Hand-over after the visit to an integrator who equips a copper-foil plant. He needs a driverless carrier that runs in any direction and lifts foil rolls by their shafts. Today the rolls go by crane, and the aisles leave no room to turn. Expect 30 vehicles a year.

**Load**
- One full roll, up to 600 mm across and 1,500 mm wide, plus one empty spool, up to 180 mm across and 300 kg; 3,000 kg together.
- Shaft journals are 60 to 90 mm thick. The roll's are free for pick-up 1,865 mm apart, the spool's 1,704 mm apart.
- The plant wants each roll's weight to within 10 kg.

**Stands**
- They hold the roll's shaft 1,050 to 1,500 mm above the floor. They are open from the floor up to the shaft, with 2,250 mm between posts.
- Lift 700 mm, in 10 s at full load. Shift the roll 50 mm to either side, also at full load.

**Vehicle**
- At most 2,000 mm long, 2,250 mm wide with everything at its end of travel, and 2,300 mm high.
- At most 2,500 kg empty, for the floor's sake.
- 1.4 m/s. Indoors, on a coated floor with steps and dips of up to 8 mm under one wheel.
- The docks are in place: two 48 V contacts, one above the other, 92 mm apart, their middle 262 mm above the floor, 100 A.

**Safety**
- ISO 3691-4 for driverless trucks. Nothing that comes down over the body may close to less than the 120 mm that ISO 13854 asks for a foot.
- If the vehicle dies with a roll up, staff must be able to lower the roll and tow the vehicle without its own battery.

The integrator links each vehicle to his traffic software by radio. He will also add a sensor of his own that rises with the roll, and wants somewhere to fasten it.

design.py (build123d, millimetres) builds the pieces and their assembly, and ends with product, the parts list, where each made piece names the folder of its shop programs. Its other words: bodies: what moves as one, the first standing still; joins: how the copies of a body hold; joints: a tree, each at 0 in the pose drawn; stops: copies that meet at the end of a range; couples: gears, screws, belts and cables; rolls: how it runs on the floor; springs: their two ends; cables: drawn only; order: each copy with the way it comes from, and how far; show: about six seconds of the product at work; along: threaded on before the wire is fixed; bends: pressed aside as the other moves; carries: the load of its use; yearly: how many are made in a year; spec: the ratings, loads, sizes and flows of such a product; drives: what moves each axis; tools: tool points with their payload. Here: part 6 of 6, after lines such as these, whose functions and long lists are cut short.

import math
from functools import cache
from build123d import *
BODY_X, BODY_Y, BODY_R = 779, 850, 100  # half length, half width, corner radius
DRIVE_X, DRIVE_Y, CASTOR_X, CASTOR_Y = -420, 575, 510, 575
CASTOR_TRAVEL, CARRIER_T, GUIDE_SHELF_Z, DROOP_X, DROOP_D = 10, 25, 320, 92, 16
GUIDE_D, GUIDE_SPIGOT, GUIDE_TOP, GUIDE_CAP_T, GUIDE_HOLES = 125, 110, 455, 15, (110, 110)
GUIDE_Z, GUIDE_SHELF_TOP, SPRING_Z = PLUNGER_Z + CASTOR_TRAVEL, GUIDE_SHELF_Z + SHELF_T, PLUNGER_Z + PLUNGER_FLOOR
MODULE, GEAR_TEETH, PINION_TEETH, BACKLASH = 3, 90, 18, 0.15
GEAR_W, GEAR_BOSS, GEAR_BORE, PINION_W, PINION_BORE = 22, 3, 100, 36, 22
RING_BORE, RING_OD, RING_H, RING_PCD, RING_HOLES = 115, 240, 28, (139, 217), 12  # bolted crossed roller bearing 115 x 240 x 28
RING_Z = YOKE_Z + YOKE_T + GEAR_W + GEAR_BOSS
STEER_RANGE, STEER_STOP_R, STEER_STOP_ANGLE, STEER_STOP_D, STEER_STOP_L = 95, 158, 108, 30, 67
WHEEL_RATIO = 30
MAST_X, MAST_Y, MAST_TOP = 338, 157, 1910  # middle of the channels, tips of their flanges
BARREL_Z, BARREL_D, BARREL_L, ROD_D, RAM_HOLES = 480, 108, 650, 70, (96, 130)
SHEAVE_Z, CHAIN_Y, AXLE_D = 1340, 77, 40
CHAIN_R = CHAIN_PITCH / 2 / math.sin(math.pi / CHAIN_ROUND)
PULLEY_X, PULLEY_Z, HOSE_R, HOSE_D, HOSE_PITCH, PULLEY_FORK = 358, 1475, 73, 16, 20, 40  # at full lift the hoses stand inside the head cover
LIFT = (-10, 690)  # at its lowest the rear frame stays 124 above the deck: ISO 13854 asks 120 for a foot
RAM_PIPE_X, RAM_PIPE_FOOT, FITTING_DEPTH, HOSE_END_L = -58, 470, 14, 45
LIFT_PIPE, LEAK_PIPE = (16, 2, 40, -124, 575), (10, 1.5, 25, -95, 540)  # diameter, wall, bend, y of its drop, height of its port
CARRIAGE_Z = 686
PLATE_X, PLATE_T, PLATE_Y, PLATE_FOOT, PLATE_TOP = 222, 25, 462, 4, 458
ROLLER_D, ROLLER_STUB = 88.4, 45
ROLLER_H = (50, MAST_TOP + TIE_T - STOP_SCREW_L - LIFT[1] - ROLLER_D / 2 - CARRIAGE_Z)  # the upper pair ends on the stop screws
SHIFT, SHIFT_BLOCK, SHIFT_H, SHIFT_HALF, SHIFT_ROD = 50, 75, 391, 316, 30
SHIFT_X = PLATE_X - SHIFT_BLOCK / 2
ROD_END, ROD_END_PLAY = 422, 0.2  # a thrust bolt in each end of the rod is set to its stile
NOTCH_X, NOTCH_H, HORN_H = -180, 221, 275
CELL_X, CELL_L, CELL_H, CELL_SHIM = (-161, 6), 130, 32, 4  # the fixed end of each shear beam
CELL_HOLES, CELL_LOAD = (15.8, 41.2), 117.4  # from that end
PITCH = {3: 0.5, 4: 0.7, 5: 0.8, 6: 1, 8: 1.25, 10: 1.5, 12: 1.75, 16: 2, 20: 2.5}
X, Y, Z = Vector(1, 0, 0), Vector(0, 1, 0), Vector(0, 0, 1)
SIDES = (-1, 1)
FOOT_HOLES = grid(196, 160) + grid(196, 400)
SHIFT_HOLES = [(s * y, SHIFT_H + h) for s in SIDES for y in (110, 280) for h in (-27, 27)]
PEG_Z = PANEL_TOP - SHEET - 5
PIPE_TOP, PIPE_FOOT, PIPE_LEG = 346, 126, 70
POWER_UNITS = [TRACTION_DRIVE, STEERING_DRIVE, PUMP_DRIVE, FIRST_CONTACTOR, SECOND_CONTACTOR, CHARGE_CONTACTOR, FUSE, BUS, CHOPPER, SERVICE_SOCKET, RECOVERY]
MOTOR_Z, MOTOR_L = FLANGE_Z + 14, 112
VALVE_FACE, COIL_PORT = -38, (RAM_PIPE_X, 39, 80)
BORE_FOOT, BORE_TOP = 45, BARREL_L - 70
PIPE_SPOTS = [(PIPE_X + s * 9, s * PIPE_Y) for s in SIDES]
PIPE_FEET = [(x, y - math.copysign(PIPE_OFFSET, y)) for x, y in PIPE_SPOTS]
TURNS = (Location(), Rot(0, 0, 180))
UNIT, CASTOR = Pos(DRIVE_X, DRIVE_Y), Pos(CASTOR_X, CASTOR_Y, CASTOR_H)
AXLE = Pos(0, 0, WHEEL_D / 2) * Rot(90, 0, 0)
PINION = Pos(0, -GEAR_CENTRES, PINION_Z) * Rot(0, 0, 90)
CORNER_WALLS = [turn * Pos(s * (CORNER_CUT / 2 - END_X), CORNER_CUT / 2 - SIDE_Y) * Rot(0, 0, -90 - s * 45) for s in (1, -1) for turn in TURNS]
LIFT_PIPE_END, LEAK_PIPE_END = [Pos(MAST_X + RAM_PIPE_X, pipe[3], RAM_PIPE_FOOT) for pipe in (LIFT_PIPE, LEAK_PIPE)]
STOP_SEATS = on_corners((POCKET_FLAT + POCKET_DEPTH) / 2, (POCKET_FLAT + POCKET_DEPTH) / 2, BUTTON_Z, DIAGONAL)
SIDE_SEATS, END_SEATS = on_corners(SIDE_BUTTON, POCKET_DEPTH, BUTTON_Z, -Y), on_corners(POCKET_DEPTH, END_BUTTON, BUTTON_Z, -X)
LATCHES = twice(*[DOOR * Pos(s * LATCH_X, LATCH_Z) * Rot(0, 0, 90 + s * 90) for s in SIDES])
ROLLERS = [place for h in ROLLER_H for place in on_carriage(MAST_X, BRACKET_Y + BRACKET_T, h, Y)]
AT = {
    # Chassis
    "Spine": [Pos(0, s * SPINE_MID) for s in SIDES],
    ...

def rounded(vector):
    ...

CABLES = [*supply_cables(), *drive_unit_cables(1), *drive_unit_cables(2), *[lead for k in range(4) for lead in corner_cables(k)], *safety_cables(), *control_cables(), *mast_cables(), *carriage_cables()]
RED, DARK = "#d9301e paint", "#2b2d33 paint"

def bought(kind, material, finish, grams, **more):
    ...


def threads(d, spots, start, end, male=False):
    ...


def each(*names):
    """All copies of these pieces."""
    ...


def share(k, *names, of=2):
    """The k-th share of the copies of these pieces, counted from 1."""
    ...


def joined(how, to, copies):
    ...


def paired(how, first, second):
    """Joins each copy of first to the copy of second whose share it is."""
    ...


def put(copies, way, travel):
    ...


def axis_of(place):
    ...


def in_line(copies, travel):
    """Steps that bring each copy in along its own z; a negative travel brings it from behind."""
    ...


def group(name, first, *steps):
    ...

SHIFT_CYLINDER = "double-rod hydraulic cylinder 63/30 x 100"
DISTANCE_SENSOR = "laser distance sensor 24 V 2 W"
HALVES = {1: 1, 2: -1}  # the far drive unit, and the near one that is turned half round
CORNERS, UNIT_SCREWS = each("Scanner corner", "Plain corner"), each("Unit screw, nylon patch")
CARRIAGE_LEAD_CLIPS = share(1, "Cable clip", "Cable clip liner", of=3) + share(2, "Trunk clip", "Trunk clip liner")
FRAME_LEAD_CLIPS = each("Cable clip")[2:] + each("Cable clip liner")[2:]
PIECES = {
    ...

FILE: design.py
    "Shift cylinder": bought(SHIFT_CYLINDER, "steel", DARK, 22500, threads=[{"male": False, "d": 10, "pitch": PITCH[10], "from": [PLATE_X - SHIFT_X, y, h - SHIFT_H], "to": [PLATE_X - SHIFT_X - 20, y, h - SHIFT_H]} for y, h in SHIFT_HOLES]),
    "Shift rod": bought(SHIFT_CYLINDER, "steel", "chrome", 5700, threads=[thread for s in SIDES for thread in threads(16, [(0, 0)], s * ROD_END, s * (ROD_END - 40))]),
    "Lock valve": bought("double pilot-operated check valve G1/4, with cutting-ring fittings and hose ends", "steel", "zinc steel", 2400),
    "Distance sensor": bought(DISTANCE_SENSOR, "aluminium", "black paint", 140),
    "Sensor window": bought(DISTANCE_SENSOR, "PC", "#7a1020 plastic", 2),
    "Spool sensor": bought("photoelectric sensor 24 V 1 W on its bracket", "aluminium", "black paint", 280),
    "Load cell": bought("shear beam load cell 2 t, 350 ohm, 10 V", "steel", "nickel", 930, threads=threads(12, [(-CELL_LOAD, 0)], CELL_H, 0)),
}

BODIES = {"chassis": ["Floor plate-1"]}
for k in HALVES:
    BODIES |= {
        f"door {k}": share(k, "Door", "Door pull", "Latch", "Latch nut"),
        f"yoke {k}": share(k, "Yoke top", "Yoke cheek", "Yoke screw", "Yoke dowel", "Cable drum", "Drum screw, thread lock", "Steering gear", "Slewing inner ring", "Reducer housing", "Traction motor", "Traction brake", "Reducer screw", "Stub axle", "Stub screw", "Wheel bearing inner"),
        f"pinion {k}": share(k, "Steering shaft", "Pinion", "Pinion key", "Pinion washer", "Pinion screw, thread lock"),
        f"wheel {k}": share(k, "Wheel hub", "Tyre", "Reducer output", "Wheel screw", "Wheel bearing outer"),
        f"rotor {k}": share(k, "Traction rotor"),
        f"castor {k}": share(k, "Castor fork"),
        f"castor wheels {k}": share(k, "Castor wheels"),
        f"sheave {k}": share(k, "Sheave", "Sheave bearing outer"),
    }
BODIES |= {
    **{f"latch {k}": share(k, "Latch lever", "Latch cam", "Cam washer", "Cam screw, thread lock", of=len(LATCHES)) for k in range(1, len(LATCHES) + 1)},
    "plunger": each("Plunger", "Plunger screw, thread lock", "Castor carrier", "Droop screw, thread lock") + share(1, "Castor plate", "Castor screw"),
    "crosshead": each("Crosshead", "Lift rod", "Rod set screw, thread lock", "Sheave axle", "Sheave shim", "Sheave bearing inner", "Sheave circlip", "Chain", "Chain guard", "Pulley fork", "Fork screw, thread lock", "Pulley sleeve", "Pulley screw", "Pulley nut"),
    "hose pulley": ["Hose pulley-1"],
    "carriage": each("Carriage plate", "Roller bracket", "Roller stub", "Anchor plate", "Rear link", "Camera link", "Link screw", "Wire plate", "Docking camera", "Camera screw", "Top pad", "Lower pad", "Pad screw, thread lock",
                     "Keeper", "Keeper screw", "Shift cylinder", "Shift screw", "Shift pipe", "Lock valve", "Valve screw", "Carriage rack", "Rack grommet", "Carriage rack screw", "Summing board", "Summing board post",
                     "Summing board screw", "Junction cover", "Junction screw", "Sensor box", "Sensor box screw", "Weighing amplifier", "Amplifier screw", "Shift encoder", "Shift encoder screw", "Grease nipple", "Distance sensor", "Sensor window", "Sensor screw, thread lock", "Rear top tube", "Rear lower tube", "Rear stile", "Rear post", "Middle post",
                     "Cradle", "Spool sensor", "Spool sensor screw, thread lock")
                + share(1, "Chain anchor", "Anchor top nut", "Anchor nut", "Anchor lock nut") + CARRIAGE_LEAD_CLIPS + share(2, "Clip screw, thread lock"),
    "shift frame": each("Top beam", "Lower beam", "Stile", "Strut", "Slide bar", "Hook plate", "Hook lip", "Gusset", "Near arm", "Far arm", "Shift rod", "Thrust bolt", "Thrust nut", "Cell shim", "Load cell", "Cell bolt", "Load washer",
                        "Saddle", "Saddle screw", "Cable trough", "Trough screw, thread lock", "Hook nipple", "Wire eye", "Wire eye screw, thread lock", "Beam clip screw, thread lock") + FRAME_LEAD_CLIPS,
    **{f"roller {k + 1}": [copy] for k, copy in enumerate(each("Roller"))},
}

JOINS = [
    *joined("weld", "Floor plate-1", each("Mast seat", "Spine", "Bulkhead", "Cross wall", "End wall", "Near wall", "Far wall", "Corner wall")),
    *[[wall, other, "weld"] for wall in each("Spine") for other in each("End wall", "Bulkhead")],
    *joined("weld", "Spine-2", share(1, "Cross wall")),
    *joined("weld", "Spine-1", share(2, "Cross wall")),
    *joined("weld", "Far wall-1", share(1, "Cross wall") + each("Bumper skirt")),
    *joined("weld", "Near wall-1", share(2, "Cross wall") + each("Bumper skirt")),
    *joined("weld", "End wall-2", ["Guide shelf-1", "Drive ledge-3", "Bumper skirt-1"]),
    *joined("weld", "End wall-1", ["Castor shelf-1", "Drive ledge-1", "Bumper skirt-2"]),
    *[[shelf, wall, "weld"] for shelf, wall in zip(("Drive ledge-2", "Guide shelf-1", "Drive ledge-4", "Castor shelf-1"), each("Cross wall"))],
    *paired("weld", "Edge bar", "Bumper skirt"),
    *paired("glue", "Spine trim", "Spine"),
    *paired("glue", "Cross wall trim", "Cross wall"),
    *joined("weld", "Front deck-1", ["Deck corner-1", "Deck corner-4"]),
    ["Deck corner-2", "Far deck-1", "weld"],
    ["Deck corner-3", "Near deck-1", "weld"],
    *joined("snap", "Front deck-1", share(1, "Deck pull")),
    *joined("snap", "Middle deck-1", share(2, "Deck pull")),
    *paired("snap", "Door pull", "Door"),
    *[[strip, corner, "glue"] for strip, corner in zip(each("Light strip"), CORNERS)],
    *paired("clamp", "Stop contacts", "Stop collar"),  # each block's collar clamps its head to the panel
    *[[block, head, "clamp"] for block, head in zip(each("Switch contacts"), each("Selector", "Start button", "Key switch", "Reset button"))],
    *joined("press", "Castor guide-1", each("Guide bush")),
    *paired("press", "Yoke dowel", "Steering gear"),
    *paired("weld", "Yoke cheek", "Yoke top"),
    *paired("glue", "Tyre", "Wheel hub"),  # a tyre shop casts the polyurethane on the primed hub
    *paired("press", "Wheel bearing outer", "Wheel hub"),
    *joined("press", "Mast seat-1", each("Mast dowel")),
    *joined("weld", "Mast foot-1", each("Mast channel", "Pedestal")),
    ["Pedestal cap-1", "Pedestal-1", "weld"],
    *[[tie, channel, "weld"] for tie in each("Back plate", "Anchor bar") for channel in each("Mast channel")],
    ["Back plate-1", "Anchor bar-1", "weld"],
    *paired("weld", "Lift stop", "Mast channel"),
    *paired("weld", "Cover rib", "Mast channel"),
    *paired("weld", "Head corner", "Head face"),
    *joined("weld", "Head band-1", each("Head face", "Lamp hood")),
    *joined("snap", "Near side cover-1", each("Cover grommet")),
    ["Rack grommet-1", "Carriage rack-1", "snap"],
    ["Pendant-1", "Near side cover-1", "magnet"],
    *paired("press", "Sheave bearing outer", "Sheave"),
    *joined("snap", "Sheave axle-1", each("Sheave circlip")),
    *joined("weld", "Pulley fork-1", each("Chain guard")),
    *joined("weld", "Carriage plate-1", each("Roller bracket", "Anchor plate", "Rear link", "Camera link")),
    *joined("weld", "Anchor plate-1", each("Roller bracket")),
    *[[stub, bracket, "weld"] for stub, bracket in zip(each("Roller stub"), 2 * each("Roller bracket"))],  # the rollers come off their stubs for welding and coating
    *[[pipe, end, "crimp"] for pipe in each("Shift pipe") for end in each("Shift cylinder", "Lock valve")],  # cutting rings under union nuts, which can be undone
    *[[f"{line} pipe-1", end, "crimp"] for line in ("Lift", "Leak") for end in ("Lift barrel-1", f"{line} hose end-1")],
    *[[upright, rail, "weld"] for upright in each("Rear stile", "Rear post", "Middle post") for rail in each("Rear top tube", "Rear lower tube")],
    *paired("weld", "Cradle", "Rear stile"),
    *[[upright, beam, "weld"] for upright in each("Stile", "Near arm", "Far arm") for beam in each("Top beam", "Lower beam")],
    *joined("weld", "Top beam-1", each("Strut", "Hook plate")),
    *joined("weld", "Lower beam-1", each("Slide bar", "Gusset")),
    *joined("weld", "Hook plate-1", each("Hook lip")),
    *paired("weld", "Strut", "Stile"),
    *joined("weld", "Near arm-1", share(1, "Gusset", "Strut")),
    *joined("weld", "Far arm-1", share(2, "Gusset", "Strut")),
]


def hinge(name, on, moves, place, axis, **more):
    return {"name": name, "type": "hinge", "on": on, "moves": moves, "at": rounded(place.position), "axis": rounded(axis), **more}


def slide(name, on, moves, at, axis, travel, **more):
    return {"name": name, "type": "slide", "on": on, "moves": moves, "at": list(at), "axis": rounded(axis), "range": list(travel), **more}


JOINTS = [
    slide("lift", "chassis", "carriage", (MAST_X, 0, CARRIAGE_Z + sum(ROLLER_H) / 2), Z, LIFT),
    slide("side shift", "carriage", "shift frame", (SHIFT_X, 0, CARRIAGE_Z + SHIFT_H), Y, (-SHIFT, SHIFT)),
    slide("ram", "chassis", "crosshead", (MAST_X, 0, BARREL_Z + BORE_TOP), Z, [end / 2 for end in LIFT]),
    slide("castor spring", "chassis", "plunger", (CASTOR_X, CASTOR_Y, (GUIDE_Z + GUIDE_TOP) / 2), Z, (-CASTOR_TRAVEL, CASTOR_TRAVEL)),  # down into a dip, up over a bump
    hinge("hose pulley", "crosshead", "hose pulley", Pos(PULLEY_X, 0, PULLEY_Z), Y),
    *[hinge(f"roller {k + 1}", "carriage", f"roller {k + 1}", place * Pos(0, 0, 33), Y) for k, place in enumerate(ROLLERS)],
]
COUPLES = [
    {"follows": "ram", "drive": "lift", "ratio": 0.5, "cable": True},  # the ram drives the carriage, through two leaf chains
]
# Both cylinders are rated at 12 to 13 MPa and peak at the relief valve's 16; their "brakes" are the holding and lock valves
DRIVES = [
    {"joint": "lift", "by": ["Lift barrel-1", "Lift rod-1"], "rated": 40000, "peak": 48000, "speed": 80, "brake": True},
    {"joint": "side shift", "by": ["Shift cylinder-1", "Shift rod-1"], "rated": 28000, "peak": 38000, "speed": 25, "brake": True},
]
STOPS = [
    {"joint": "lift", "at": LIFT[0], "between": ["Roller-1", "Lift stop-1"]},
    {"joint": "lift", "at": LIFT[1], "between": ["Roller-3", "Stop screw, thread lock-1"]},
    {"joint": "castor spring", "at": -CASTOR_TRAVEL, "between": ["Droop screw, thread lock-1", "Guide shelf-1"]},
    {"joint": "castor spring", "at": CASTOR_TRAVEL, "between": ["Castor carrier-1", "Castor guide-1"]},
    *[{"joint": "side shift", "at": s * SHIFT, "between": ["Shift rod-1", "Shift cylinder-1"]} for s in SIDES],
]
for k, way in HALVES.items():
    unit = TURNS[k - 1] * UNIT
    JOINTS += [
        slide(f"door {k}", "chassis", f"door {k}", (0, -way * BODY_Y, PEG_Z), -way * Y, (0, 100), comes_out=True, after={f"latch {n}": 90 for n in (2 * k - 1, 2 * k)}),
        *[hinge(f"latch {n}", f"door {k}", f"latch {n}", LATCHES[n - 1], -way * Y, holds_by=[f"Latch lever-{n}", f"Latch-{n}"]) for n in (2 * k - 1, 2 * k)],
        hinge(f"steering {k}", "chassis", f"yoke {k}", unit * Pos(0, 0, RING_Z + RING_H / 2), Z, range=[-STEER_RANGE, STEER_RANGE]),
        hinge(f"pinion {k}", "chassis", f"pinion {k}", unit * PINION * Pos(0, 0, PINION_W), Z),
        hinge(f"wheel {k}", f"yoke {k}", f"wheel {k}", unit * AXLE, Y),
        hinge(f"rotor {k}", f"yoke {k}", f"rotor {k}", unit * AXLE * Pos(0, 0, MOTOR_Z), Y),
        hinge(f"castor swivel {k}", "plunger" if k == 1 else "chassis", f"castor {k}", AT["Castor fork"][k - 1] * Pos(0, 0, -33), Z),
        hinge(f"castor wheel {k}", f"castor {k}", f"castor wheels {k}", AT["Castor wheels"][k - 1], Y),
        hinge(f"sheave {k}", "crosshead", f"sheave {k}", Pos(MAST_X, -way * CHAIN_Y, SHEAVE_Z), Y),
    ]
    COUPLES += [
        {"follows": f"pinion {k}", "drive": f"steering {k}", "ratio": -GEAR_TEETH / PINION_TEETH, "between": share(k, "Pinion", "Steering gear")},
        {"follows": f"rotor {k}", "drive": f"wheel {k}", "ratio": WHEEL_RATIO, "between": share(k, "Traction rotor", "Reducer output"), "unit": True},
    ]
    DRIVES += [
        {"joint": f"steering {k}", "by": share(k, "Steering gearmotor", "Steering shaft"), "rated": 450, "peak": 900, "speed": 60, "brake": True},
        {"joint": f"wheel {k}", "by": share(k, "Traction motor", "Traction rotor"), "rated": 260, "peak": 620, "speed": 600, "brake": True},
    ]
SPRINGS = [{"copy": "Castor spring-1", "from": ["plunger", [CASTOR_X, CASTOR_Y, SPRING_Z]], "to": ["chassis", [CASTOR_X, CASTOR_Y, GUIDE_TOP]]}]


def drive_unit_steps(k):
    """One steered drive unit, built on the bench and lowered into its well."""
    of, motor_side = lambda *names: share(k, *names), -HALVES[k] * Y
    return [
        group(f"yoke {k}", of("Yoke top"), put(of("Yoke cheek"), -Z, 50)),
        group(f"gear {k}", of("Steering gear"), put(of("Yoke dowel"), -Z, 25)),
        group(f"wheel {k}", of("Wheel hub"), put(of("Tyre"), motor_side, 130), put(of("Wheel bearing outer", "Wheel bearing inner"), -motor_side, 30)),
        group(
            f"drive unit {k}", of("Drive plate"),
            put(of("Steering stop"), -Z, 20), *in_line(of("Steering stop screw"), 55),
            put(of("Slewing outer ring", "Slewing inner ring"), -Z, 100), *in_line(of("Ring screw"), 45),
            put([f"@gear {k}"], -Z, 80), put([f"@yoke {k}"], -Z, 80), *in_line(of("Yoke screw"), 65),
            put(of("Steering gearmotor", "Steering shaft"), Z, 100), *in_line(of("Gearmotor screw"), 35),
            put(of("Pinion key"), -motor_side, 5), put(of("Pinion"), -Z, 50), *in_line(of("Pinion washer"), 20), *in_line(of("Pinion screw, thread lock"), 30),
            put([f"@wheel {k}"], -Z, 280), put(of("Reducer housing", "Reducer output", "Traction motor", "Traction rotor", "Traction brake"), motor_side, 140),
            *in_line(of("Reducer screw"), 40), *in_line(of("Wheel screw"), 100), put(of("Stub axle"), -motor_side, 70), *in_line(of("Stub screw"), 40),
            put(of("Cable drum"), Z, 170), *in_line(of("Drum screw, thread lock"), 170), put(of("Cable tray"), Z, 90), *in_line(of("Tray screw, thread lock"), 90),
        ),
        put([f"@drive unit {k}"], Z, 520), *in_line(of("Drive plate screw"), 150),
    ]


def door_steps(k):
    """One door, with its latches and pulls, hung on its pegs."""
    of = lambda *names: share(k, *names)
    return [
        group(f"door {k}", of("Door"), *in_line(of("Latch", "Latch lever", "Door pull"), 40), *in_line(of("Latch nut"), -25), *in_line(of("Latch cam"), -15),
              *in_line(of("Cam washer"), 10), *in_line(of("Cam screw, thread lock"), 20)),
        {"put": [f"@door {k}"], "path": [[0, 0, 15], rounded(-100 * HALVES[k] * Y)]},
    ]


def corner_steps(k, corner):
    """One corner panel, with its light and its switches."""
    way, heads = axis_of(STOP_SEATS[k]), each("Selector", "Start button", "Key switch", "Reset button")
    seats, blocks = SIDE_SEATS + END_SEATS, each("Switch contacts")
    return [
        group(
            f"corner {k + 1}", [corner], put([f"Light strip-{k + 1}"], way, 30),
            put([f"Stop collar-{k + 1}", f"Stop head-{k + 1}"], way, 40), put([f"Stop contacts-{k + 1}"], -way, 15),
            *[step for n in (k, k + 4) for step in (put([heads[n]], axis_of(seats[n]), 30), put([blocks[n]], -axis_of(seats[n]), 15))],
        ),
        put([f"@corner {k + 1}"], way, 300),
    ]


ORDER = [
    # The chassis is welded from the floor plate up
    {"put": ["Floor plate-1"]},
    *[put(each(*names), Z, 450) for names in (["Mast seat"], ["Spine"], ["Bulkhead", "Cross wall"], ["End wall", "Near wall", "Far wall"], ["Corner wall"], ["Castor shelf", "Guide shelf", "Drive ledge"])],
    *[put(share(k, name), way * X, 900) for name in ("Bumper skirt", "Edge bar", "Edge rail") for k, way in HALVES.items()], *in_line(each("Rail screw, thread lock"), 20),
    {"put": each("Safety edge"), "in_place": "threaded"},  # drawn into the rail from its end
    {"put": each("Spine trim"), "path": [[0, 0, 20], [0, 40, 0], [0, 0, 220]]}, {"put": each("Cross wall trim"), "path": [[0, 0, 20], [40, 0, 0], [0, 0, 220]]},
    put(["Earthing strap-1"], -Z, 20), put(["Strap screw, thread lock-1"], -Z, 20),
    put(each("Corner box"), Z, 300),
    *[{"put": [screw], "path": [rounded(45 * axis_of(place)), [0, 0, 320]]} for screw, place in zip(each("Corner box screw"), AT["Corner box screw"])],
    # Wheels
    put(share(2, "Castor plate", "Castor fork", "Castor wheels"), -Z, 230), *in_line(share(2, "Castor screw"), 60),
    group("guide", ["Castor guide-1"], put(["Guide bush-1"], -Z, 50), put(["Guide bush-2"], Z, 65)), put(["@guide"], Z, 210),
    group("sprung castor", ["Castor carrier-1"], put(share(1, "Castor plate", "Castor fork", "Castor wheels"), -Z, 30), *in_line(share(1, "Castor screw"), 60), put(["Plunger-1"], Z, 30), put(["Plunger screw, thread lock-1"], Z, 190)),
    put(["@sprung castor"], -Z, 410), *in_line(each("Droop screw, thread lock"), 240), put(["Castor spring-1"], Z, 190),
    group("guide cap", ["Guide cap-1"], put(["Bump spring-1"], -Z, 20)), put(["@guide cap"], Z, 160), *in_line(each("Guide screw"), 190),
    *drive_unit_steps(1), *drive_unit_steps(2),
    # Supply and controls
    put(["Battery-1"], Z, 450), *in_line(each("Battery screw, thread lock"), 35),
    put(["Brake resistor-1"], Z, 450), *in_line(each("Resistor screw, nylon patch"), 20),
    put(each("Buffer"), Z, 30), put(each("Pump block", "Pump motor", "Oil tank"), Z, 430), *in_line(each("Pack nut"), 25),
    put(each("Rack post"), Z, 20),
    group("power plate", ["Power plate-1"], *[put([copy], Z, 170) for copy in share(1, "Traction drive", "Steering drive") + each("Pump drive", "Main contactor", "Charge contactor", "Fuse", "Bus block", "Brake chopper", "Service socket", "Recovery switch")],
          *in_line(UNIT_SCREWS[: 2 * len(POWER_UNITS)], 20)),
    group("control plate", ["Control plate-1"], put(each("Valve board post"), Z, 15), put(["Valve board-1"], Z, 30), *in_line(each("Valve board screw"), 15),
          *[put([copy], Z, 170) for copy in share(2, "Traction drive", "Steering drive") + each("Controller", "Safety controller", "Converter", "Radio", "Control terminals", "Valve relay", "Key relay", "Release relay")],
          *in_line(UNIT_SCREWS[2 * len(POWER_UNITS) :], 20)),
    put(each("Fan guard")[::2], Z, 260), put(each("Fan"), Z, 260), put(each("Fan guard")[1::2], Z, 260), *in_line(each("Fan screw"), 40),
    *[{"put": [name], "path": [[0, -15 * way, 0], [0, 0, 400]]} for name, way in (("@power plate", 1), ("@control plate", -1))], *in_line(each("Rack screw"), 25),
    {"put": each("Isolator", "Isolator knob"), "path": [[0, -55, 0], [0, 0, 130]]}, *in_line(each("Isolator screw, thread lock"), 30),
    # Mast
    group("mast", ["Mast foot-1"], put(each("Pedestal"), Z, 50), put(each("Pedestal cap"), Z, 50), put(each("Mast channel"), Z, 400), put(each("Back plate"), X, 80), put(each("Anchor bar"), X, 80), put(each("Lift stop"), Z, 60),
          *[put(share(k, "Cover rib"), -way * Y, 30) for k, way in HALVES.items()]),
    put(each("Mast dowel"), Z, 50), put(["@mast"], Z, 450),
    *[{"put": [screw for screw, (x, _) in zip(each("Mast screw"), FOOT_HOLES) if x * s > 0], "path": [[0, 0, 450], [s * 200, 0, 0]]} for s in SIDES],
    put(each("Lift barrel", "Lift rod"), Vector(-1, 0, 0.2).normalized(), 250), *in_line(each("Barrel screw"), 45),
    *[step for line in ("Leak", "Lift") for step in (group(f"{line} line", [f"{line} pipe-1"], put([f"{line} hose end-1"], -Z, 20)), {"put": [f"@{line} line"], "path": [[0, -16, 0], [-60, 0, 0], [0, 0, 160]]})],
    put(each("Deck bearer", "Rear bearer"), Z, 30), *in_line(each("Rear bearer screw, thread lock"), 30),
    put(each("Hose clip", "Hose clip liner") + share(1, "Trunk clip", "Trunk clip liner"), X, 30), *in_line(share(1, "Clip screw, thread lock"), 20),
    group("far side cover", ["Far side cover-1"], put(["Lift switch-1"], Y, 20), *in_line(each("Lift switch screw, thread lock"), 20)),
    put(["Near side cover-1"], -Y, 130), put(["@far side cover"], Y, 130), *in_line(each("Cover screw, thread lock", "Cover grommet"), 20),
    # The carriage is built aside with the shift frame, then run down the channels
    *[group(f"anchor {k + 1}", [anchor], put([top_nut], -Z, 80)) for k, (anchor, top_nut) in enumerate(zip(each("Chain anchor"), each("Anchor top nut")))],
    group("shift frame", ["Lower beam-1"], put(each("Stile"), Z, 40), put(each("Strut"), Z, 80), put(each("Top beam"), Z, 40), put(each("Slide bar"), -X, 30), put(each("Hook plate"), X, 40), put(each("Hook lip"), -Z, 30),
          put(each("Near arm"), -Y, 40), put(each("Far arm"), Y, 40), put(each("Gusset"), Z, 30), *in_line(each("Hook nipple"), 15),
          put(["Wire eye-1"], -Y, 20), *in_line(each("Wire eye screw, thread lock"), 15), *in_line(FRAME_LEAD_CLIPS, 30), *in_line(each("Beam clip screw, thread lock"), 20),
          put(each("Cell shim"), Z, 30), {"put": each("Load cell"), "path": [[-20, 0, 0], [0, 0, 170]]}, *in_line(each("Cell bolt"), 60), put(each("Load washer"), Z, 20), put(each("Saddle"), Z, 170), *in_line(each("Saddle screw"), 160),
          *[put(share(k, "Cable trough"), way * Y, 30) for k, way in HALVES.items()], *in_line(each("Trough screw, thread lock"), 20)),
    group("shift drive", ["Lock valve-1"], *[put([pipe], Z, 20) for pipe in each("Shift pipe")], put(each("Shift cylinder", "Shift rod"), Z, 30), *in_line(each("Thrust nut"), 15), *in_line(each("Thrust bolt"), 50)),
    group("junction", ["Carriage rack-1"], put(["Rack grommet-1"], X, 15), *in_line(each("Summing board post"), 15), put(["Summing board-1"], -X, 30), *in_line(each("Summing board screw"), 15), put(["Junction cover-1"], -X, 60), *in_line(each("Junction screw"), 15),
          put(["Sensor box-1"], -X, 20), *in_line(each("Sensor box screw"), 20), put(["Shift encoder-1", "Weighing amplifier-1"], -X, 20), *in_line(each("Shift encoder screw", "Amplifier screw"), 20)),
    group("rear frame", ["Rear lower tube-1"], put(each("Rear post", "Middle post"), Z, 30), *[put(share(k, "Rear stile"), -way * Y, 30) for k, way in HALVES.items()], put(each("Rear top tube"), Z, 60), put(each("Cradle"), X, 30),
          *[put(share(k, "Spool sensor"), -way * Y, 20) for k, way in HALVES.items()], *in_line(each("Spool sensor screw, thread lock"), 20)),
    group("carriage", ["Carriage plate-1"], put(each("Roller bracket", "Rear link", "Camera link"), X, 30), put(each("Anchor plate"), X, 150),
          *[put(each("Roller stub")[n::2] + each("Roller")[n::2], s * Y, 40) for n, s in enumerate(SIDES)],
          *in_line(each("Top pad", "Lower pad"), 30), *in_line(each("Pad screw, thread lock"), 25), *in_line(each("Grease nipple"), 15),
          *in_line(CARRIAGE_LEAD_CLIPS, 30), *in_line(share(2, "Clip screw, thread lock"), 20),
          {"put": ["@shift frame"], "path": [[0, 0, 32], [-200, 0, 0]]}, put(each("Keeper"), -X, 80), *in_line(each("Keeper screw"), 100),
          put(["@shift drive"], -X, 150), *in_line(each("Shift screw", "Valve screw"), 50),
          put(["@junction"], X, 70), *in_line(each("Carriage rack screw"), 20), put(each("Distance sensor", "Sensor window"), -X, 60), *in_line(each("Sensor screw, thread lock"), 20),
          put(["@anchor 1", "@anchor 2"], Z, 70), *in_line(share(1, "Anchor nut"), 50), *in_line(share(1, "Anchor lock nut"), 35),
          put(["@rear frame"], X, 100), *in_line(each("Link screw"), 50), put(["Wire plate-1"], Z, 20), put(["Docking camera-1"], Z, 20), *in_line(each("Camera screw"), 25)),
    put(["@anchor 3", "@anchor 4"], Z, 70), *in_line(share(2, "Anchor nut"), 50), *in_line(share(2, "Anchor lock nut"), 35),
    put(["@carriage"], Z, 1300),
    *[group(f"sheave {k}", share(k, "Sheave"), put(share(k, "Sheave bearing outer", "Sheave bearing inner"), way * Y, 45)) for k, way in HALVES.items()],
    group("pulley", ["Hose pulley-1"], put(["Pulley sleeve-1"], Y, 80)),
    group("fork", ["Pulley fork-1"], *in_line(each("Chain guard"), 20)),
    group("crosshead", ["Crosshead-1"], put(["Sheave axle-1"], Y, 170), *in_line(each("Sheave shim"), 55), *[put([f"@sheave {k}"], -way * Y, 55) for k, way in HALVES.items()], *in_line(each("Sheave circlip"), 15),
          put(["@fork"], Z, 30), *in_line(each("Fork screw, thread lock"), 25), put(["@pulley"], Z, 170), put(["Pulley screw-1"], -Y, 120), put(["Pulley nut-1"], Y, 40)),
    put(["@crosshead"], Z, 650), put(["Rod set screw, thread lock-1"], X, 35),
    {"put": each("Chain"), "in_place": "threaded"},  # fed in under the guards, then pinned to both anchors
    put(["Top tie-1"], Z, 30), *in_line(each("Tie screw"), 45), *in_line(each("Stop screw, thread lock"), 120),
    group("head", ["Head band-1"], *in_line(each("Head face"), 30), *in_line(each("Head corner"), 30), put(["Lamp hood-1"], Z, 70),
          {"put": ["Warning lamp-1"], "path": [[0, 0, 15], [-80, 0, 0]]}, put(["Lamp nut-1"], -Z, 20)),
    put(["@head"], Z, 220), *in_line(each("Head screw, thread lock"), 20),
    group("encoder", ["Encoder bracket-1"], put(["Wire encoder-1"], -Z, 20), *in_line(each("Encoder screw, thread lock"), 15)),
    put(["@encoder"], -Y, 30), *in_line(each("Encoder bracket screw, thread lock"), 25), {"put": ["Pendant-1"], "path": [[0, -10, 0], [0, 0, -110], [0, -650, 0]]},
    # Scanners, charging contacts and covers
    *[put([f"Scanner bracket-{k + 1}"], Plane(wall).x_dir, 40) for k, wall in enumerate(CORNER_WALLS)], *in_line(each("Bracket screw, thread lock"), 20),
    *[put(share(k + 1, "Scanner", "Scanner window", "Scanner lamp"), Plane(wall).x_dir, 100) for k, wall in enumerate(CORNER_WALLS[:2])],
    *[put([antenna], Plane(wall).x_dir, 100) for antenna, wall in zip(each("Antenna"), CORNER_WALLS[2:])], *in_line(each("Scanner screw, thread lock", "Antenna screw, nylon patch"), 20),
    *in_line(each("Side spacer", "End spacer"), 20),
    *[step for k, corner in enumerate(CORNERS) for step in corner_steps(k, corner)], *in_line(each("Corner washer"), 20), *in_line(each("Corner screw"), 30),
    group("charger", ["Charging block-1"], put(["Dock sensor-1"], -X, 50), put(["Dock sensor nut-1"], X, 25), put(each("Charging plate"), -X, 20),
          *in_line(each("Charging plate washer"), 10), *in_line(each("Charging plate screw, thread lock"), 35), *in_line(each("Terminal sleeve"), 30), *in_line(each("Cable lug"), 10), *in_line(each("Terminal washer"), 30),
          *in_line(each("Terminal screw"), 45)),
    *in_line(each("Charging post", "Panel spacer"), 20), put(["@charger"], -X, 60), *in_line(each("Charging block washer"), 10), *in_line(each("Charging block screw"), 45),
    put(["Front panel-1"], -X, 40), put(["Rear panel-1"], X, 40), *in_line(each("Panel screw, thread lock"), 20),
    *in_line(each("Latch strike", "Door peg"), 20), *in_line(each("Strike screw, thread lock"), 20), *door_steps(1), *door_steps(2),
    group("front deck", ["Front deck-1"], put(["Deck corner-1", "Deck corner-4"], Z, 50), *in_line(share(1, "Deck pull"), 20)),
    group("middle deck", ["Middle deck-1"], *in_line(share(2, "Deck pull"), 20)),
    group("near deck", ["Near deck-1"], put(["Deck corner-3"], Z, 50)),
    group("far deck", ["Far deck-1"], put(["Deck corner-2"], Z, 50)),
    *[{"put": [f"@{deck} deck"], "path": [[way * 15, 0, 0], [0, 0, 50], [way * 1100, 0, 0]]} for deck, way in (("middle", -1), ("front", -1), ("near", 1), ("far", 1))],
    *in_line(each("Deck screw, thread lock", "Bearer screw, thread lock"), 30),
]


def lifted(height):
    """The lift at that height, with the sheaves, the pulley and the rollers that it turns."""
    turn = lambda radius: round(math.degrees(height / radius))
    rollers = {f"roller {k + 1}": turn(ROLLER_D / 2) * (1 if k < 2 else -1) for k in range(len(ROLLERS))}
    return {"lift": height, "hose pulley": turn(2 * HOSE_R), **{f"sheave {k}": turn(2 * CHAIN_R) for k in HALVES}, **rollers}


product = {
    "name": "Omnidirectional roll-carrying AGV, 3000 kg",
    "yearly": 30,
    "pieces": PIECES,
    "bodies": BODIES,
    "joins": JOINS,
    "joints": JOINTS,
    "stops": STOPS,
    "couples": COUPLES,
    "springs": SPRINGS,
    "bends": [["Bump spring-1", "Plunger screw, thread lock-1"]],
    "rolls": {"along": [1, 0, 0], "wheels": [[f"{joint} {k}", f"{tyre}-{k}"] for joint, tyre in (("wheel", "Tyre"), ("castor wheel", "Castor wheels")) for k in HALVES]},  # it runs any way that its wheels are steered
    "drives": DRIVES,
    "tools": [{"on": "Top beam-1", "at": [NOTCH_X, 0, CARRIAGE_Z + NOTCH_H + 45], "payload_kg": 3000}],

    # 48 V: battery, 210 Ah, lockable isolator behind the far door, 300 A fuse, two main contactors in series, bus block; 50 mm2.
    #   The charging plates reach the battery through their own contactor and 125 A fuse, 100 A; 25 mm2. A flat battery is charged by the service socket, 50 A; 10 mm2.
    #   Two traction drives, 70 A (170 A peak), fused 100 A, 25 mm2: three phases of 16 mm2, an encoder lead and a brake lead to each motor, in a spiral round its drum.
    #   Two steering drives, 20 A (40 A peak), fused 30 A, 6 mm2: one motor cable, with two cores for the brake, and one encoder cable each.
    #   Pump drive, 85 A at full load, fused 125 A, 35 mm2: three phases and an encoder cable to the pump motor, and a lead to the lowering valve.
    #   Brake chopper, fused 100 A, 25 mm2, and its resistor, 16 mm2: 210 A at 57 V. With the battery full or cut off it takes the 11 kW of both motors at peak torque; a laden stop is 6.4 kJ.
    #     The resistor's thermostat has a two-core lead to the controller; if it opens, the vehicle stops and both main contactors drop.
    # 24 V: converter, 20 A, fed from the 15 A fuse through the key relay, ahead of the main contactors; with the key out nothing draws from the battery.
    #   The relay's coil takes its plus through the key switch, and returns by a black lead to the converter's 48 V minus.
    #   It feeds the controller, the safety controller, the valve relay and the control terminals.
    #   Control terminals, 4 A a branch, live while the key is on: both fans, and logic, encoder and bus node of each of the five drives, so that no stop switches these off.
    #   Valve board, behind the valve relay, 2 A an output: the shift valve's two coils, holding valve, lifting valve.
    #   Safety controller: the lift switch, the pendant, both scanners, and a trunk to each corner box, from there to stop button, switches, light strip and safety edge.
    #     A yellow lead to each of the five drives carries two channels of safe torque off and brake, and brings back safe speed and steering angle, which choose the scanners' fields.
    #     A scanner makes the drives brake to rest; then their torque is taken off, the brakes drop and the valve relay opens. The main contactors stay shut, and it goes on when the field is clear.
    #     A stop button or the edge does the same and also opens both main contactors, until reset; their mirror contacts are read before each start.
    #     With the selector on manual, nothing moves unless the pendant's enabling switch is held in its middle position, and travel is held to 0.3 m/s.
    #     Travel is also held to 0.3 m/s whenever the lift switch doesn't see the carriage down.
    #     The selector's third position lifts the wheels' brakes of a live vehicle while the reset button is held; those of the steering stay on.
    #   Controller: bus cable to the drives and the battery; both scanners' scans, by which and its gyro it finds its way; radio, with a coaxial lead to each antenna;
    #     docking sensor, draw-wire encoder, warning lamp, and the charging contactor's coil, which it drops only after the charger has ramped down.
    #   Carriage: one screened hybrid chain cable of 8, with four Ethernet and four supply cores, over the hose pulley (9 diameters) to the sensor box, which is a switch and IO-Link master:
    #     camera by Ethernet; two distance sensors, two spool sensors, shift encoder and weighing transmitter by IO-Link.
    # 10 V: weighing transmitter on the carriage, 115 mA, by a screened six-core lead of its own to the summing board, and from there to the four load cells.
    # Recovery, 24 V 4 A from a portable battery at the recovery switch behind the far door: its changeover relays take both wheels' brakes (tow) or the holding valve (lower) off their drivers
    #   and put them on that battery. The roll is let down by the knob on the power pack, behind the rear panel. Each wheel's brake also has a hand release; the steering is cranked through the end walls, and its brakes slip.
    # Oil: pump, check valve, lifting valve, hose, lift pipe, holding valve, ram: 15 l/min at 11.5 MPa with full load. It goes back to the tank through the lowering valve; leak pipe and hose drain the rod's side.
    #   With the lifting valve shut: shift valve, two thermoplastic mast hoses DN10 over the pulley, lock valve, two pipes, shift cylinder: 3.6 l/min.
    # Leads of 10 and less, the orange and black 48 V ones apart, have several cores. Lugs, plugs and the ties that bind the leads to walls, links and beams are left off
    "cables": CABLES,
    "order": ORDER,
    "show": [
        {"move": {**lifted(LIFT[0]), "roll": -500}, "seconds": 1.5},
        {"move": {"side shift": SHIFT}, "seconds": 0.7},
        {"move": lifted(LIFT[1]), "seconds": 2},
        {"move": {"side shift": -SHIFT}, "seconds": 0.8},
        {"move": {**lifted(0), "roll": 0, "side shift": 0}, "seconds": 1.5},
        {"move": {"steering 1": 90, "steering 2": 90, "castor swivel 1": 90, "castor swivel 2": 90}, "seconds": 1},
    ],
    "carries": [{"on": each("Saddle"), "newtons": 29400}, {"on": each("Cradle"), "newtons": 2900}],  # each station at its most
    "spec": {
        "size": [1744, 1910, 2040],
        "grams": 2200000,
        "volts": 48,
        "work": [
            {"drive": "lift", "by": "fluid", "out": "lift", "travel": LIFT[1] - LIFT[0], "newtons": 29400, "rated": DRIVES[0]["rated"]},
            {"drive": "side shift", "by": "fluid", "out": "side shift", "travel": 2 * SHIFT, "newtons": 18200, "rated": DRIVES[1]["rated"]},  # 91 kN on pads that are running dry
        ],
        "flows": [{"of": "oil", "bar": 160, "in": [*top, CARRIAGE_Z + PIPE_TOP - 2], "out": [*foot, CARRIAGE_Z + PIPE_FOOT + 2], "bore": 8} for top, foot in zip(PIPE_SPOTS, PIPE_FEET)]
                 + [{"of": "oil", "bar": 160, "in": rounded(LIFT_PIPE_END.position + 2 * Z), "out": [MAST_X + RAM_PIPE_X, VALVE_FACE - 2, LIFT_PIPE[4]], "bore": 10}],
    },
}
